Machine builders keep asking us for an air cylinder to clamp, press, latch or eject where there's hardly any room along the axis. I'd like you to design one: a compact double-acting cylinder with a 1.5 in bore, a 0.25 in stroke and a male threaded rod end. We expect to sell about 1,500 a year. It's a mid-priced product, so cost matters, but it shouldn't feel cheap or wear out early.

The body has to fit a space 56 mm square and 42 mm long, not counting the rod end and the air fittings, and weigh under 300 g. It runs on dry air filtered to 30 microns, normally at 100 psi, and must stand 200 psi. At 100 psi it should pull with at least 580 N. Customers' loads run on their own slides and go up to 33 kg; light tooling should move at 300 mm/s. Aim for five million strokes, from -20 to 55 °C, in damp factory air with some coolant mist. Customers bolt it on by either end with two No. 10-24 screws at opposite corners, on a 1.94 in circle. Their tooling screws onto a 3/8-16 threaded end 12.7 mm long. The ports take ordinary 1/8 NPT fittings, and both should be on the same side.

We're a small milling and turning shop. There's no money for moulds or dies, and we have no tooling for taper pipe threads.

The designer's answer:

## What the air and the load ask for

The bore gives 1,140 mm² of piston, so 100 psi (0.69 MPa) pushes with 787 N and 200 psi with 1,573 N. A pull of 580 N needs 841 mm², which allows a rod of up to 19.5 mm. I take 15.85 mm: 943 mm² and 651 N of pull.

Lifting 33 kg takes 324 N, half the pull. Stopping it is harder. Unthrottled, 787 N over 6.35 mm would bring 33 kg to about 0.55 m/s, or 5 J. Metal stops in so short a body can't take that, so the stop energy needs its own limit.

## Fitting everything into 42 mm

Stroke and piston rim take 6.35 mm each. Rod guide, rod seal, ports and the piston's thread compete for the rest.

| Choice | Taken | Alternative | Why it loses |
|---|---|---|---|
| Body | two square caps on a short tube, held by four screws | one block, bored from behind | a blind bore to hone and coat; the tube is honed straight through |
| Piston thread | in a hub that enters a pocket in the rear cap | a plain piston as thick as rim and hub, 16.15 mm | the body grows by 9.8 to 47.9 mm |
| Rod seal | in a boss that enters a pocket in the piston | seal wholly ahead of the piston | adds 2.3 mm, over half of the spare length |
| Tube seals | inside the tube's ends | grooves round the outside | the screws pass 0.75 mm from the tube |
| End stops | piston on metal | rubber bumpers | they soften the blow, but add wearing parts and blur the end position |

The body is 15 + 10.4 + 12.7 = 38.1 mm long.

## Screws, mounting holes and ports on one square

The mounting holes take two opposite corners, so four evenly spaced screws can't sit at the corners. I turn their pattern to 27° on a 46.7 mm circle. The 8.2 mm counterbores then leave 1.1 mm to the mounting threads and 0.5 mm to the cap's side. This fits a 50.8 mm square, which is stock 2 in bar. A third corner is free for the ports, 15 mm above the axis on the left.

Without taper tooling, I cut 1/8-27 NPSF, a straight thread that takes NPT fittings with sealant. It is single-pointed 8 mm deep in a hole of 8.8 mm, because a tap's lead would need a deeper hole, and only 0.9 mm remains to the rear cap's tube groove. The wall to the outer face is 1.3 mm, so fittings are limited to 5 N m.

Two 2.4 mm drillings join each port to a relief 0.8 mm deep, so both chambers stay open to their ports at the ends of travel. At 300 mm/s the air in them moves at 1,140 × 0.3 / 4.5 = 76 m/s.

## Holding pressure

Tube wall: 1.15 mm, with a hoop stress of 1.38 × 38.1 / 2.3 = 23 MPa at 200 psi. The coned mouths thin to 0.36 mm, where it is at most 1.38 × 39.5 / 0.72 = 76 MPa. Each end stands in a ring groove, 2 mm past the piston's stop. A 20° cone in its mouth wedges a 1.2 mm O-ring against the groove's floor.

Screws: No. 10-32 at 1.6 N m give about 1.6 / (0.2 × 0.00483) = 1.66 kN each, 6.6 kN together. Air at 200 psi over the tube's outside parts the caps with at most 1.8 kN. The tube's end lands, 45 mm² each, carry the preload at 147 MPa.

## Guiding the rod

An oil-filled bronze bushing 11.7 mm long is the only guide. Pressed in, it leaves 0.04 mm of play. The piston is 0.25 mm a side under the bore and floats on its seal; tilt and offsets take about 0.16 mm of that. At the loose end of the fits the play is about 0.09 mm and they take 0.23 mm, which leaves almost nothing for the bushing's wear. Closer fits or a wear band have to be worked out.

The rod seal drops in from the front and the bushing shuts it in. At 200 psi the seal pushes on the bushing with 77.3 mm² × 1.38 = 107 N, which the press fit must hold.

## Hitting the stops

The stops are rated at 0.09 J: 2 kg at 300 mm/s, or 33 kg throttled to 75 mm/s. I estimate the blow at 5.1 kN, still to be tested.

- Stop ring, 33 to 36.9 mm across: 5,100 / 214 = 24 MPa. Slotted to 74 mm², the front one bears 5,100 / 74 = 69 MPa. Its 24 narrow lands, rather than a few wide ones, spread the blow along the piston's 1.4 mm gland lip, whose life is to be tested.
- Rod at its 7.4 mm thread relief: 5,100 / 43 = 119 MPa, hence a full radius there. The piston's thread is clamped with only 6 / (0.2 × 0.00953) = 3.15 kN, so the blow at the front stop can lift the rod's shoulder; a higher torque and the thread's life are still to be calculated.
- Piston disc at the hub: about 105 MPa estimated, with a 6 mm fillet. 6061-T6 bears about 117 MPa for ten million cycles.
- Screws: they carry the blow only when the cylinder is bolted by the cap away from the stop. With 0.9 kN of air at 100 psi the sum is 6.0 kN against 6.6 kN of preload. That is too close to count on, with an estimated blow and a preload that scatters with friction: measure both before release, and lower the rated energy if they overlap. At 200 psi it reaches 6.9 kN, so I rate the energy at 100 psi only.

## Pieces for a milling and turning shop

At 1,500 a year, bar and standard cutters beat any dedicated tool.

| Piece | Material | Process | What it asks of the shape |
|---|---|---|---|
| Front and rear cap | aluminium 6061-T6, anodised | sawn from square bar, milled from both faces, port threaded on the lathe | features open to a face or the port side |
| Tube | stainless 304 | turned from tube, honed, passivated | straight through bore |
| Rod | stainless 303 | turned, flats milled, ground, passivated | thread reliefs, one ground diameter |
| Piston | aluminium 6061-T6 | turned, drilled, tumbled | gland, pocket, pilot and thread in one chucking |
| Bushing | sintered bronze | turned from oil-filled cored bar | bore and outside in one chucking |
| Four screws | 18-8 stainless | bought, No. 10-32 × 1 1/4 | heads below the face |
| Four O-rings | nitrile | bought | 32.99 × 2.62, 15.6 × 1.78, two 37 × 1.2 |
| Thread cap, two port plugs | soft vinyl, LDPE | bought | removed before use |
| Two check valves, two throttles, loose in the box | plated brass | bought, 1/8 NPT, for 200 psi | valve bodies under 25 mm wide, as the ports are 25.4 mm apart; over 12.7 mm they overhang the mounting face |

There are no cables. The switching valve and air hoses belong to the customer's machine.

## Putting it together and opening it again

1. Wash the pieces, above all the air drillings.
2. Drop the greased rod seal into the front cap and press in the bushing. Fit a tube seal round each cap's spigot.
3. Screw the piston onto the rod with anaerobic compound to 6 N m, using a wrench on the rod's flats and a pin spanner in the piston. Fit its seal.
4. Push the tube into the rear cap and ease the piston in.
5. Slide the front cap over the rod. A 20° cone on the rod opens the seal.
6. Square the caps, tighten the screws crosswise with thread locker, and leak-test both sides.
7. Fit the plugs and thread cap. Pack the check valves and the throttles, set for 75 mm/s.

Four screws give access to the piston and tube seals. The rod seal sits behind a pressed bushing, so the front cap, bushing and seal are best replaced as one spare.

## Check against the brief

| Target | Verdict |
|---|---|
| 1.5 in bore, 0.25 in stroke | met |
| 56 mm square, 42 mm long | met: 50.8 and 38.1 mm |
| Under 300 g | met by estimate: 270 g |
| Pull of 580 N at 100 psi | 651 N before friction, to be tested. If a plain stop ring seals tight, the first pull is only 658 mm² × 0.69 = 454 N until air passes it. So 24 slots, 3 mm wide and 0.5 mm deep, cross the front cap's stop ring and leave 74 mm² of it. Air starts on 943 - 74 = 869 mm² and pulls with 600 N before friction. That leaves 20 N for the seals and the check valve, whose opening pressure alone takes it all at 20 / 869 = 0.023 MPa, so nothing is sure to remain for the seals. The rod must become slimmer to gain area, and the first pull is to be tested too, with the valves fitted |
| Stand 200 psi | the screws keep the caps shut, with 6.6 kN against 1.8 kN. The tube isn't shown to hold: preload and hoop stress add up to 147 + 76 = 223 MPa in its thin mouths, against a yield of about 205 MPa. Air takes up to 1.8 kN, or 40 MPa, off the preload, but scatter in the screws' friction can add as much, so thicker mouths have to be worked out. Caps, port walls and the bushing's press fit to be proof-tested |
| 33 kg on a slide | met in force; missed without throttles, since the stops allow 75 mm/s. So each cylinder ships with a two-way throttle for each port, set to that speed and opened only for tooling of up to 2 kg, to 300 mm/s at most; this adds cost, and the two settings are to be tested with 33 kg and 2 kg |
| 300 mm/s | stops allow it up to 2 kg; flow to be tested |
| Five million strokes | to be tested; the piston disc has little margin, the bushing almost none for wear, and the life of the piston's thread is still to be calculated |
| -20 to 55 °C | suits nitrile; cold friction to be tested |
| Damp air, coolant mist | metals suit it; there is no rod wiper, so grit can reach the bushing. This stays open until a wiper is designed in; 3.9 mm of length is spare |
| Mounting, rod thread, ports | sizes and places met; fittings to 5 N m. The ports lie 6.35 mm from the mounting faces, so with a check valve over 12.7 mm wide the machine's plate must end at the port side or be cut away there. A stop blow away from the mount puts 5.1 / 2 = 2.6 kN on each mounting screw, to be tested |
| No moulds, dies or taper threads | met |
| Mid-priced | not costed; the check valves and throttles weigh on it |

Faster or heavier loads need a stop of their own. With both ports vented, only seal friction holds the rod. A raised 33 kg load could then drop 6.35 mm onto a hand, so each cylinder ships with a pilot-operated check valve for each port, with a bleed for the air it traps. The valve screws into the port, and the throttle sits behind it in the hose. Its pilot air comes from the other port's hose, on the supply side of that throttle. How long it holds is to be tested, and a raised load must be propped before anyone reaches under it.

## A dropped load, a hard stop and a weak first pull

The check valves and throttles come loose in the box, so the model that follows leaves them out. Their tests hold up the cylinder's release, because a hand or the stops could suffer. So does the test of the first pull, because the seals and the check valve may take more than the 20 N left to them.

design.py (build123d, millimetres) builds the pieces and their assembly, and ends with product, the parts list, where each made piece names the folder of its shop programs. Its other words: bodies: what moves as one, the first standing still; joins: how the copies of a body hold; joints: a tree, each at 0 in the pose drawn; holds_by: the pair that keeps a setting, or hand, or load; loose: taken away before the rest moves; stops: copies that meet at the end of a range; order: each copy with the way it comes from, and how far; show: about six seconds of the product at work; yearly: how many are made in a year; spec: the ratings, loads, sizes and flows of such a product; drives: what moves each axis; tools: tool points with their payload; tolerances: datums, sizes and fits that matter, by piece.

FILE: design.py
"""Square compact air cylinder: double acting, 1.5 in bore, 0.25 in stroke, male rod end."""

from collections import namedtuple
from math import pi, radians, tan

from build123d import *


INCH = 25.4
Thread = namedtuple("Thread", "d pitch drill")  # major diameter, pitch, tap drill
Ring = namedtuple("Ring", "bore cord")

# Threads: ASME B1.1 and B1.20.3
mount_thread = Thread(0.19 * INCH, INCH / 24, 3.8)  # No. 10-24 UNC
tie_thread = Thread(0.19 * INCH, INCH / 32, 4.05)  # No. 10-32 UNF
nose_thread = Thread(0.375 * INCH, INCH / 16, None)  # 3/8-16 UNC
stem_thread = Thread(0.375 * INCH, INCH / 24, 8.5)  # 3/8-24 UNF
# The ports are 1/8-27 NPSF (pitch diameter 9.37 to 9.46), the straight pipe thread that seals on 1/8 NPT and NPTF fittings.
port_thread = Thread(10.05, INCH / 27, 8.75)

# O-rings: nitrile, 70 Shore A
piston_ring = Ring(32.99, 2.62)  # AS568-125
rod_ring = Ring(15.6, 1.78)  # AS568-016
tube_ring = Ring(37, 1.2)  # metric
seal_lead = 20  # degrees, where tube and rod enter their rings

# Body
bore = 1.5 * INCH
stroke = 0.25 * INCH
side = 2 * INCH
front_t = 15
gap = 10.4
rear_t = 0.5 * INCH
piston_t = 0.25 * INCH
front_recess = piston_t + stroke - gap  # the chamber reaches this far into the front cap
bar_corner = 0.4
edge_break = 0.25
fine_break = 0.15
lead_in = 0.3

# Hole patterns
mount_circle = 1.94 * INCH
mount_angle = 45
mount_count = 2
tie_circle = 1.84 * INCH
tie_angle = 27
tie_count = 4
thread_mouth = 5.3
tie_hole = 5.1
counterbore_d = 8.2
counterbore_depth = 5.1

# Tube and its seats. Each tube seal is shut in a corner gland between the spigot, the groove's floor and the tube's
# coned mouth, squeezed 23%. The cone wedges it against the floor, and closes over it to 0.5 from the spigot.
tube_od = 40.4
seat_d = tube_od + 0.05  # slip fit
seat_depth = 2
spigot_d = 37.25
seat_lead = 30  # degrees, on the spigot and the seat
tube_cone = 1.9
tube_ring_at = 0.46  # above the groove's floor
tube_length = piston_t + stroke + 2 * seat_depth
tube_break = 0.1  # leaves a land to bear the ties' load

# Air ways
port_rise = 15  # above the axis, clear of the ties
port_inset = rear_t / 2  # from each cap's outer face; the wall takes a fitting tightened to 5 N m with sealant
port_depth = 8  # full thread: a fitting is hand-tight at 3.5 and wrench-tight at 6.3
port_drill_depth = port_depth + 0.8  # room for the threading tool
port_mouth = 10.4
passage_d = 2.4
passage_x = -2  # where the passage turns toward the piston
passage_over = 1.2  # each drilling runs past the other's axis
relief_d = 33
relief_depth = 0.8
stop_slots, stop_slot_w, stop_slot_depth = 24, 3, 0.5  # across the front stop ring, one pass of a 3 mm end mill each; they end clear of the tube seal
drill_point = 140  # degrees

# Rod guide: one stepped bore, loaded from the front. The seal drops into the gland, and the bushing shuts it in.
rod_d = 15.85
rod_play = 0.04  # running fit
bushing_seat_d = 0.75 * INCH
bushing_od = bushing_seat_d + 0.06  # press fit
bushing_closure = 0.05  # pressing closes the bore by this; it is drawn unclosed
bushing_id = rod_d + rod_play + bushing_closure  # as machined
bushing_mouth = 0.4
rod_hole = 16.1
rod_gland_d, rod_gland_w = 18.7, 2.4  # squeezes the ring 20%
rod_gland_floor = 0.8  # bears no pressure
boss_d = 22  # carries the gland through the front cap's recess
bushing_depth = front_t - rod_gland_floor - rod_gland_w  # to the bushing's inner end
bushing_length = bushing_depth - 0.1  # never proud of the mounting face
bushing_seat_depth = bushing_depth - lead_in + (bushing_od - bushing_seat_d) / 2  # a 45 degree step stops the bushing by its chamfer

# Piston: it floats on its seal and never meets the tube. The rod's tilt in the bushing (0.07 at the far land) and
# the offsets of tube, seats and pilot (0.09) take 0.16 of the 0.25 a side.
piston_d = bore - 0.5
piston_gland_w = 3.6
piston_root = 33.6
boss_pocket_d = boss_d + 1
boss_pocket_depth = front_recess + 0.3
pilot_d = rod_d + 0.03  # centres the piston on the rod
pilot_depth = boss_pocket_depth + 1.2
hub_d = 16
hub_h = 9.8  # gives the stem a diameter of full thread
hub_fillet = 6  # the blows at both stops bend the disc about the hub's root
hub_pocket_d = hub_d + 2
hub_pocket_depth = hub_h + 0.5
hub_pocket_mouth = 3  # a chamfer that clears the hub's fillet
spanner_circle = hub_d + 2 * hub_fillet  # where the fillet runs out
spanner_d = 3.2
spanner_depth = 2.5

# Rod
rod_proud = 3.4  # shoulder before the front face, retracted
journal = pilot_depth + stroke + front_t - front_recess + rod_proud
flats_af = 0.5 * INCH
flats_length = 3.2
flats_angle = 33
neck_d = 15  # over the flats: their edges pass inside the fitted seal (15.1), which a cone then opens
neck_cone = (rod_d - neck_d) / 2 / tan(radians(seal_lead))
nose_length = 0.5 * INCH
nose_chamfer = 1.1
nose_relief_d, nose_relief_w = 7.4, 2.4  # with a full radius
stem_length = piston_t + hub_h - pilot_depth - 0.25  # ends inside the hub
stem_chamfer = 0.75
stem_relief_d, stem_relief_w = 8.1, 1.6

# Tie screw: ASME B18.3 socket head cap screw
tie_length = 1.25 * INCH
tie_thread_length = 0.875 * INCH
tie_head_d = 0.312 * INCH
tie_head_h = tie_thread.d
tie_socket = 5 / 32 * INCH
tie_socket_depth = 2.6
tie_socket_mouth = 4.7

# Shipping covers
protector_mouth_d, protector_belly_d, protector_dome_d = 12.9, 13.3, 12.3  # it swells over the thread
protector_belly_at = 9
protector_length = 30.5
protector_lip = 0.5
protector_bore = nose_thread.d - 0.2  # it grips the thread
protector_gap = 0.4  # from the rod's shoulder
plug_flange_d = 11.6
plug_flange_t = 0.8
plug_proud = 0.7  # from the cap's side to the flange
plug_length = 6.4
plug_root_d, plug_tip_d = 10.15, 9.65  # fits the plain thread
plug_wall = 0.7

UP = (Align.CENTER, Align.CENTER, Align.MIN)
DOWN = (Align.CENTER, Align.CENTER, Align.MAX)


def tie_places():
    return PolarLocations(tie_circle / 2, tie_count, tie_angle, rotate=False)


def mount_places():
    return PolarLocations(mount_circle / 2, mount_count, mount_angle, rotate=False)


def spanner_places():
    return PolarLocations(spanner_circle / 2, 2)


def point_length(d):
    return d / 2 / tan(radians(drill_point / 2))


def lead_rise(length, angle=seal_lead):
    return length * tan(radians(angle))


def half_section(points):
    """A closed outline of (radius, z) points, to be revolved about Z."""
    with BuildSketch(Plane.XZ) as section:
        with BuildLine():
            Polyline(*points, close=True)
        make_face()
    return section.sketch


def drilling(d, depth):
    """What a drill takes out, from z = 0 down."""
    with BuildPart() as tool:
        revolve(half_section([(0, 0), (d / 2, 0), (d / 2, -depth), (0, -depth - point_length(d))]), Axis.Z)
    return tool.part


def countersink(d):
    """A 90 degree mouth, from z = 0 down."""
    with BuildPart() as tool:
        Cone(0, d / 2, d / 2, align=DOWN)
    return tool.part


def cap_blank(thickness, way, recess=0):
    """What both caps share. The inner face is z = 0, and the metal lies toward way (+1 or -1) along Z; the piston stops at the depth recess."""
    inner = Plane(origin=(0, 0, 0), z_dir=(0, 0, -way))
    outer = Plane(origin=(0, 0, way * thickness), z_dir=(0, 0, way))
    port = Plane(origin=(-side / 2, port_rise, way * (thickness - port_inset)), z_dir=(-1, 0, 0))
    lead, floor = lead_rise(lead_in, seat_lead), recess + seat_depth
    seat = half_section([(r, way * depth) for r, depth in [
        (0, -1), (0, recess + relief_depth), (relief_d / 2, recess + relief_depth), (relief_d / 2, recess),
        (spigot_d / 2 - lead, recess), (spigot_d / 2, recess + lead_in), (spigot_d / 2, floor),
        (seat_d / 2, floor), (seat_d / 2, lead_in), (seat_d / 2 + lead, 0), (seat_d / 2 + lead, -1)]])
    port_hole = drilling(port_thread.drill, port_drill_depth)
    cross_passage = drilling(passage_d, side / 2 + passage_x + passage_over)
    axial_passage = drilling(passage_d, thickness - port_inset + passage_over)
    port_sink, mount_sink = countersink(port_mouth), countersink(thread_mouth)
    with BuildPart() as cap:
        with BuildSketch():
            RectangleRounded(side, side, bar_corner)
        extrude(amount=way * thickness)
        chamfer(cap.edges().filter_by(Plane.XY), edge_break)
        # Ring groove for the tube and its seal, the piston's stop ring, and the relief that spreads the air
        revolve(seat, Axis.Z, mode=Mode.SUBTRACT)
        # Port, and the two drillings that join it to the chamber
        with Locations(port):
            Cylinder(port_thread.d / 2, port_depth, align=DOWN, mode=Mode.SUBTRACT)
            add([port_hole, port_sink, cross_passage], mode=Mode.SUBTRACT)
        with Locations(inner.shift_origin((passage_x, port_rise, 0))):
            add(axial_passage, mode=Mode.SUBTRACT)
        # Mounting holes, tapped No. 10-24 through
        with mount_places():
            Hole(mount_thread.d / 2)
            with Locations(inner, outer):
                add(mount_sink, mode=Mode.SUBTRACT)
    return cap.part


def make_front_cap():
    blank = cap_blank(front_t, +1, front_recess)
    step, step_h = front_t - bushing_seat_depth, (bushing_seat_d - rod_gland_d) / 2
    boss_h = front_recess + relief_depth
    boss = half_section([(0, 0), (boss_d / 2 - lead_in, 0), (boss_d / 2, lead_in), (boss_d / 2, boss_h), (0, boss_h)])
    rod_way = half_section([
        (0, 0), (rod_hole / 2 + lead_in, 0), (rod_hole / 2, lead_in), (rod_hole / 2, rod_gland_floor),
        (rod_gland_d / 2, rod_gland_floor), (rod_gland_d / 2, step - step_h), (bushing_seat_d / 2, step),
        (bushing_seat_d / 2, front_t - bushing_mouth), (bushing_seat_d / 2 + bushing_mouth, front_t), (0, front_t)])
    tie_sink = countersink(tie_hole + 2 * lead_in)
    with BuildPart() as cap:
        add(blank)
        revolve(boss, Axis.Z)
        revolve(rod_way, Axis.Z, mode=Mode.SUBTRACT)
        # Slots across the stop ring, so that air reaches the piston's rim at once
        with Locations((0, 0, front_recess)), PolarLocations((relief_d + spigot_d) / 4, stop_slots):
            Box((spigot_d - relief_d) / 2 + 1, stop_slot_w, stop_slot_depth, align=UP, mode=Mode.SUBTRACT)
        with Locations((0, 0, front_t)), tie_places():
            CounterBoreHole(tie_hole / 2, counterbore_d / 2, counterbore_depth)
            with Locations((0, 0, -counterbore_depth)):
                add(tie_sink, mode=Mode.SUBTRACT)
    return cap.part


def make_rear_cap():
    blank = cap_blank(rear_t, -1)
    tie_sink = countersink(thread_mouth)
    hub_pocket = half_section([
        (0, -relief_depth), (hub_pocket_d / 2 + hub_pocket_mouth, -relief_depth), (hub_pocket_d / 2, -relief_depth - hub_pocket_mouth),
        (hub_pocket_d / 2, -hub_pocket_depth), (0, -hub_pocket_depth)])
    with BuildPart() as cap:
        add(blank)
        revolve(hub_pocket, Axis.Z, mode=Mode.SUBTRACT)
        with tie_places():
            Hole(tie_thread.d / 2)
            with Locations(Plane.XY, Plane.YX.offset(rear_t)):
                add(tie_sink, mode=Mode.SUBTRACT)
    return cap.part


def make_tube():
    inside, outside, mouth = bore / 2, tube_od / 2, bore / 2 + lead_rise(tube_cone)
    wall = half_section([
        (mouth, 0), (outside - tube_break, 0), (outside, tube_break), (outside, tube_length - tube_break),
        (outside - tube_break, tube_length), (mouth, tube_length),
        (inside, tube_length - tube_cone), (inside, tube_cone)])
    with BuildPart() as tube:
        revolve(wall, Axis.Z)
    return tube.part


def make_bushing():
    """The end that goes in first is z = 0."""
    inside, outside, top = bushing_id / 2, bushing_od / 2, bushing_length
    wall = half_section([
        (inside + fine_break, 0), (outside - lead_in, 0), (outside, lead_in), (outside, top - fine_break),
        (outside - fine_break, top), (inside + fine_break, top), (inside, top - fine_break), (inside, fine_break)])
    with BuildPart() as bushing:
        revolve(wall, Axis.Z)
    return bushing.part


def make_piston():
    """The face toward the rod is z = 0."""
    r, land, hole, back = piston_d / 2, (piston_t - piston_gland_w) / 2, stem_thread.d / 2, -piston_t - hub_h
    disc = half_section([
        (hole, -pilot_depth), (pilot_d / 2, -pilot_depth), (pilot_d / 2, -boss_pocket_depth - lead_in), (pilot_d / 2 + lead_in, -boss_pocket_depth),
        (boss_pocket_d / 2, -boss_pocket_depth), (boss_pocket_d / 2, -lead_in), (boss_pocket_d / 2 + lead_in, 0),
        (r - lead_in, 0), (r, -lead_in), (r, -land), (piston_root / 2, -land), (piston_root / 2, -land - piston_gland_w), (r, -land - piston_gland_w),
        (r, -piston_t + lead_in), (r - lead_in, -piston_t), (hub_d / 2, -piston_t), (hub_d / 2, back + lead_in), (hub_d / 2 - lead_in, back), (hole, back)])
    spanner_hole = drilling(spanner_d, hub_h + spanner_depth)
    with BuildPart() as piston:
        revolve(disc, Axis.Z)
        fillet(piston.edges().filter_by(GeomType.CIRCLE).sort_by_distance((0, hub_d / 2, -piston_t))[0], hub_fillet)
        with spanner_places(), Locations(Plane.YX.offset(-back)):
            add(spanner_hole, mode=Mode.SUBTRACT)
    return piston.part


def make_rod():
    """The shoulder that bears on the piston is z = 0."""
    r, stem, nose, tip = rod_d / 2, stem_thread.d / 2, nose_thread.d / 2, journal + nose_length
    relief_r = nose_relief_w / 2
    shaft = half_section([
        (0, -stem_length), (stem - stem_chamfer, -stem_length), (stem, -stem_length + stem_chamfer),
        (stem, -stem_relief_w), (stem_relief_d / 2, -stem_relief_w), (stem_relief_d / 2, 0),
        (r - lead_in, 0), (r, lead_in), (r, journal - flats_length - neck_cone), (neck_d / 2, journal - flats_length),
        (neck_d / 2, journal - lead_in), (neck_d / 2 - lead_in, journal), (nose_relief_d / 2 + relief_r, journal), (nose, journal + relief_r),
        (nose, tip - nose_chamfer), (nose - nose_chamfer, tip), (0, tip)])
    with BuildPart() as rod:
        revolve(shaft, Axis.Z)
        # Relief behind the nose thread
        with Locations((0, 0, journal + relief_r)):
            Torus(nose_relief_d / 2 + relief_r, relief_r, mode=Mode.SUBTRACT)
        # Wrench flats
        with Locations((0, 0, journal)), PolarLocations(flats_af / 2, 2):
            Box(rod_d, rod_d, flats_length, align=(Align.MIN, Align.CENTER, Align.MAX), mode=Mode.SUBTRACT)
    return rod.part


def make_tie_screw():
    """The face under the head is z = 0."""
    socket_sink = countersink(tie_socket_mouth)
    with BuildPart() as screw:
        Cylinder(tie_head_d / 2, tie_head_h, align=UP)
        chamfer(screw.edges().sort_by(Axis.Z)[-1], fine_break)
        Cylinder(tie_thread.d / 2, tie_length, align=DOWN)
        chamfer(screw.edges().sort_by(Axis.Z)[0], tie_thread.pitch * 0.6)
        with BuildSketch(Plane.XY.offset(tie_head_h)):
            RegularPolygon(tie_socket / 2, 6, major_radius=False)
        extrude(amount=-tie_socket_depth, mode=Mode.SUBTRACT)
        with Locations((0, 0, tie_head_h)):
            add(socket_sink, mode=Mode.SUBTRACT)
    return screw.part


def o_ring(size):
    with BuildPart() as ring:
        Torus((size.bore + size.cord) / 2, size.cord / 2)
    return ring.part


def make_piston_seal():
    return o_ring(piston_ring)


def make_rod_seal():
    return o_ring(rod_ring)


def make_tube_seal():
    return o_ring(tube_ring)


def make_rod_protector():
    """The open end is z = 0."""
    dome, inside = protector_dome_d / 2, protector_bore / 2
    straight = protector_length - dome
    with BuildPart() as protector:
        with BuildSketch(Plane.XZ) as wall:
            with BuildLine():
                Polyline((inside, straight), (inside, 0), (protector_mouth_d / 2, 0))
                Spline((protector_mouth_d / 2, 0), (protector_belly_d / 2, protector_belly_at), (dome, straight), tangents=((0.1, 1), (0, 1)))
                CenterArc((0, straight), dome, 0, 90)
                Line((0, protector_length), (0, straight + inside))
                CenterArc((0, straight), inside, 0, 90)
            make_face()
            fillet(wall.vertices().group_by(Axis.Y)[0], protector_lip)
        revolve(axis=Axis.Z)
    return protector.part


def make_port_plug():
    """The underside of the flange is z = 0."""
    root, tip = plug_root_d / 2, plug_tip_d / 2
    cup = half_section([
        (0, -plug_length), (tip, -plug_length), (root, 0), (plug_flange_d / 2, 0), (plug_flange_d / 2, plug_flange_t),
        (root - plug_wall, plug_flange_t), (tip - plug_wall, -plug_length + plug_wall), (0, -plug_length + plug_wall)])
    with BuildPart() as plug:
        revolve(cup, Axis.Z)
    return plug.part


# Places: each piece's Z runs along the axis toward the rod end, which looks to -y.
axis_z = side / 2
front_inner = front_t
front_stop = front_inner - front_recess
rear_inner = front_t + gap
piston_front = rear_inner - piston_t
rod_back = piston_front + pilot_depth
rod_tip = -rod_proud - nose_length
port_z = axis_z + port_rise
port_ys = (port_inset, rear_inner + rear_t - port_inset)


def on_axis(y, turn=0):
    return Location((0, y, axis_z), (90, 0, turn))


if __name__ == "__main__":
    tie_screw, tube_seal, port_plug = make_tie_screw(), make_tube_seal(), make_port_plug()
    assembly = Compound(children=[
        on_axis(front_inner) * make_front_cap(),  # Front cap-1
        on_axis(rear_inner) * make_rear_cap(),  # Rear cap-1
        on_axis(rear_inner + seat_depth) * make_tube(),  # Tube-1
        on_axis(bushing_depth) * make_bushing(),  # Bushing-1
        on_axis(rod_back, flats_angle) * make_rod(),  # Rod-1
        on_axis(piston_front) * make_piston(),  # Piston-1
        on_axis(piston_front + piston_t / 2) * make_piston_seal(),  # Piston seal-1
        on_axis(bushing_depth + rod_gland_w / 2) * make_rod_seal(),  # Rod seal-1
        on_axis(front_stop - seat_depth + tube_ring_at) * tube_seal,  # Tube seal-1
        on_axis(rear_inner + seat_depth - tube_ring_at) * tube_seal,  # Tube seal-2
        *[on_axis(counterbore_depth) * place * tie_screw for place in tie_places()],  # Tie screw
        on_axis(-rod_proud - protector_gap) * make_rod_protector(),  # Rod protector-1
        *[Location((-side / 2 - plug_proud, y, port_z), (0, -90, 0)) * port_plug for y in port_ys],  # Port plug
    ])


def thread(size, male, start, end):
    return {"male": male, "d": size.d, "pitch": size.pitch, "from": list(start), "to": list(end)}


def cap_threads(thickness, way):
    mouth = Vector(-side / 2, port_rise, way * (thickness - port_inset))
    return [thread(port_thread, False, mouth, mouth + (port_depth, 0, 0)),
            *[thread(mount_thread, False, p.position, p.position + (0, 0, way * thickness)) for p in mount_places()]]


def ring_piece(size):
    return {"bought": f"ORING {size.bore}x{size.cord}", "material": "rubber NBR", "finish": "black rubber"}


def fit(d, z, band):
    return {"at": [d / 2, 0, z], "size": band}


def air(y, port_y, position):
    """The way from a port to the far side of the relief in its cap."""
    return {"of": "air", "bar": max_bar, "bore": passage_d, "open": {"rod.slide": position},
            "in": [-side / 2 + port_depth, port_y, port_z], "out": [0, y, axis_z - port_rise]}


# Ratings: 100 psi in use, 200 psi at most
work_bar, max_bar = 6.9, 13.8
push_area = pi / 4 * bore ** 2
pull_area = push_area - pi / 4 * rod_d ** 2
push_rated, push_peak, pull_peak = round(push_area * work_bar / 10), round(push_area * max_bar / 10), round(pull_area * max_bar / 10)
FORWARD, BACK, LEFT = [0, -1, 0], [0, 1, 0], [-1, 0, 0]
protector_pull, plug_pull = 20, 12  # the shipping covers come off before use
ties = [f"Tie screw-{n + 1}" for n in range(tie_count)]

product = {
    "name": "Square compact air cylinder, 1.5 in bore, 0.25 in stroke",
    "yearly": 1500,
    "pieces": {
        "Front cap": {"folder": "front_cap", "material": "aluminium 6061-T6", "finish": "anodised aluminium", "threads": cap_threads(front_t, +1)},
        "Rear cap": {"folder": "rear_cap", "material": "aluminium 6061-T6", "finish": "anodised aluminium",
                     "threads": cap_threads(rear_t, -1) + [thread(tie_thread, False, p.position, p.position - (0, 0, rear_t)) for p in tie_places()]},
        "Tube": {"folder": "tube", "material": "stainless steel 304", "finish": "stainless steel"},
        "Bushing": {"folder": "bushing", "material": "sintered bronze", "finish": "#7a6238 bronze"},
        "Rod": {"folder": "rod", "material": "stainless steel 303", "finish": "stainless steel",
                "threads": [thread(stem_thread, True, (0, 0, -stem_relief_w), (0, 0, -stem_length)),
                            thread(nose_thread, True, (0, 0, journal + nose_relief_w), (0, 0, journal + nose_length))]},
        "Piston": {"folder": "piston", "material": "aluminium 6061-T6", "finish": "aluminium",
                   "threads": [thread(stem_thread, False, (0, 0, -pilot_depth), (0, 0, -piston_t - hub_h))]},
        "Piston seal": ring_piece(piston_ring),
        "Rod seal": ring_piece(rod_ring),
        "Tube seal": ring_piece(tube_ring),
        "Tie screw": {"bought": "socket head cap screw No. 10-32 x 1-1/4 in, 18-8 stainless", "material": "stainless steel 304", "finish": "#85837e stainless steel",
                      "threads": [thread(tie_thread, True, (0, 0, tie_thread_length - tie_length), (0, 0, -tie_length))]},
        "Rod protector": {"bought": "soft vinyl thread cap for 3/8 in", "material": "TPE", "finish": "#12287f plastic", "grams": 2},
        "Port plug": {"bought": "tapered polyethylene plug for 1/8 NPT", "material": "LDPE", "finish": "#1f6fa8 plastic", "grams": 0.2},
    },
    "bodies": {
        "barrel": ["Front cap-1", "Rear cap-1", "Tube-1", "Bushing-1", "Rod seal-1", "Tube seal-1", "Tube seal-2", *ties],
        "rod": ["Rod-1", "Piston-1", "Piston seal-1"],
        "protector": ["Rod protector-1"],
        "front plug": ["Port plug-1"],
        "rear plug": ["Port plug-2"],
    },
    "joins": [
        ["Bushing-1", "Front cap-1", "press"],
        ["Piston-1", "Rod-1", "glue"],  # anaerobic compound locks and seals the thread
        *[[tie, "Rear cap-1", "glue"] for tie in ties],  # removable thread locker
    ],
    # The bushing's press fit alone holds the rod seal in, and it sets the rod's play. ISO 286 bands
    "tolerances": {
        "Bushing": {"features": [fit(bushing_od, bushing_length / 2, "js7"), fit(bushing_id, bushing_length / 2, "JS7")]},
        "Front cap": {"features": [fit(bushing_seat_d, front_t - bushing_seat_depth / 2, "H7")]},
        "Rod": {"features": [fit(rod_d, journal / 2, "h6")]},
    },
    "joints": [
        {"name": "rod", "type": "turn-slide", "on": "barrel", "moves": "rod", "at": [0, 0, axis_z], "axis": FORWARD,
         "range": [0, stroke], "holds_by": ["Piston seal-1", "Tube-1"]},
        {"name": "protector", "type": "slide", "on": "rod", "moves": "protector", "at": [0, rod_tip, axis_z], "axis": FORWARD, "range": [0, protector_pull], "loose": True},
        {"name": "front plug", "type": "slide", "on": "barrel", "moves": "front plug", "at": [-side / 2, port_ys[0], port_z], "axis": LEFT, "range": [0, plug_pull], "loose": True},
        {"name": "rear plug", "type": "slide", "on": "barrel", "moves": "rear plug", "at": [-side / 2, port_ys[1], port_z], "axis": LEFT, "range": [0, plug_pull], "loose": True},
    ],
    "stops": [{"joint": "rod.slide", "at": 0, "between": ["Piston-1", "Rear cap-1"]},
              {"joint": "rod.slide", "at": stroke, "between": ["Piston-1", "Front cap-1"]}],
    # Supply: dry air, filtered to 30 microns, from the machine's 5/2 valve; there is nothing electric.
    # A check valve and a two-way throttle for each port ship loose in the box.
    # The rear port drives the rod out (787 N at 100 psi), the front port draws it back (651 N). The rod's spin is free.
    "drives": [{"joint": "rod.slide", "by": ["Tube-1", "Piston-1"], "rated": push_rated, "peak": push_peak, "speed": 300, "brake": False}],
    # Payload: half of the pull, guided along the axis. This version has no bumpers, and its stops take 0.09 J: 2 kg at
    # 300 mm/s, or 33 kg throttled to 75 mm/s. Faster loads meet a stop of their own; speed and payload are each given alone
    "tools": [{"on": "Rod-1", "at": [0, rod_tip, axis_z], "payload_kg": 33}],
    "order": [
        {"put": ["Rear cap-1"]},
        {"put": ["Tube seal-2"], "from": FORWARD, "travel": 10},
        {"put": ["Tube-1"], "from": FORWARD, "travel": 10},
        {"group": "piston and rod", "steps": [
            {"put": ["Rod-1"]},
            {"put": ["Piston-1"], "from": BACK, "travel": 16},  # screwed on, 6 N m
            {"put": ["Piston seal-1"], "from": BACK, "travel": 16}]},  # stretched over the rim
        {"put": ["@piston and rod"], "from": FORWARD, "travel": 25},
        {"group": "head", "steps": [
            {"put": ["Front cap-1"]},
            {"put": ["Rod seal-1"], "from": FORWARD, "travel": 16},
            {"put": ["Bushing-1"], "from": FORWARD, "travel": 16},
            {"put": ["Tube seal-1"], "from": BACK, "travel": 10}]},
        {"put": ["@head"], "from": FORWARD, "travel": 40},
        {"put": ties, "from": FORWARD, "travel": 45},  # crosswise to 1.6 N m: the tube's ends bear the 6.6 kN
        {"put": ["Port plug-1", "Port plug-2"], "from": LEFT, "travel": 12},
        {"put": ["Rod protector-1"], "from": FORWARD, "travel": 20},
    ],
    "show": [
        {"move": {"protector": protector_pull, "front plug": plug_pull, "rear plug": plug_pull}, "seconds": 1},
        {"move": {"rod.slide": stroke}, "seconds": 0.7},
        {"move": {"rod.slide": 0}, "seconds": 0.7},
        {"move": {"rod.slide": stroke}, "seconds": 0.7},
        {"move": {"rod.turn": 180}, "seconds": 1},
        {"move": {"rod.slide": 0}, "seconds": 0.7},
        {"move": {"rod.slide": stroke}, "seconds": 0.7},
        {"move": {"rod.slide": 0}, "seconds": 0.7},
    ],
    "spec": {
        "grams": 270,
        "mates": [["Front cap-1", "1/8 NPSF"], ["Rear cap-1", "1/8 NPSF"], ["Front cap-1", "10-24"], ["Rear cap-1", "10-24"], ["Rod-1", "3/8-16"]],
        "loads": [{"in": "Tube-1", "bar": max_bar},
                  {"joint": "rod.slide", "newtons": push_peak},
                  {"on": "Rod-1", "newtons": pull_peak, "way": FORWARD, "at": [0, rod_tip, axis_z]}],  # borne by the air on the piston
        "flows": [air(front_stop - relief_depth / 2, port_ys[0], stroke), air(rear_inner + relief_depth / 2, port_ys[1], 0)],
    },
}
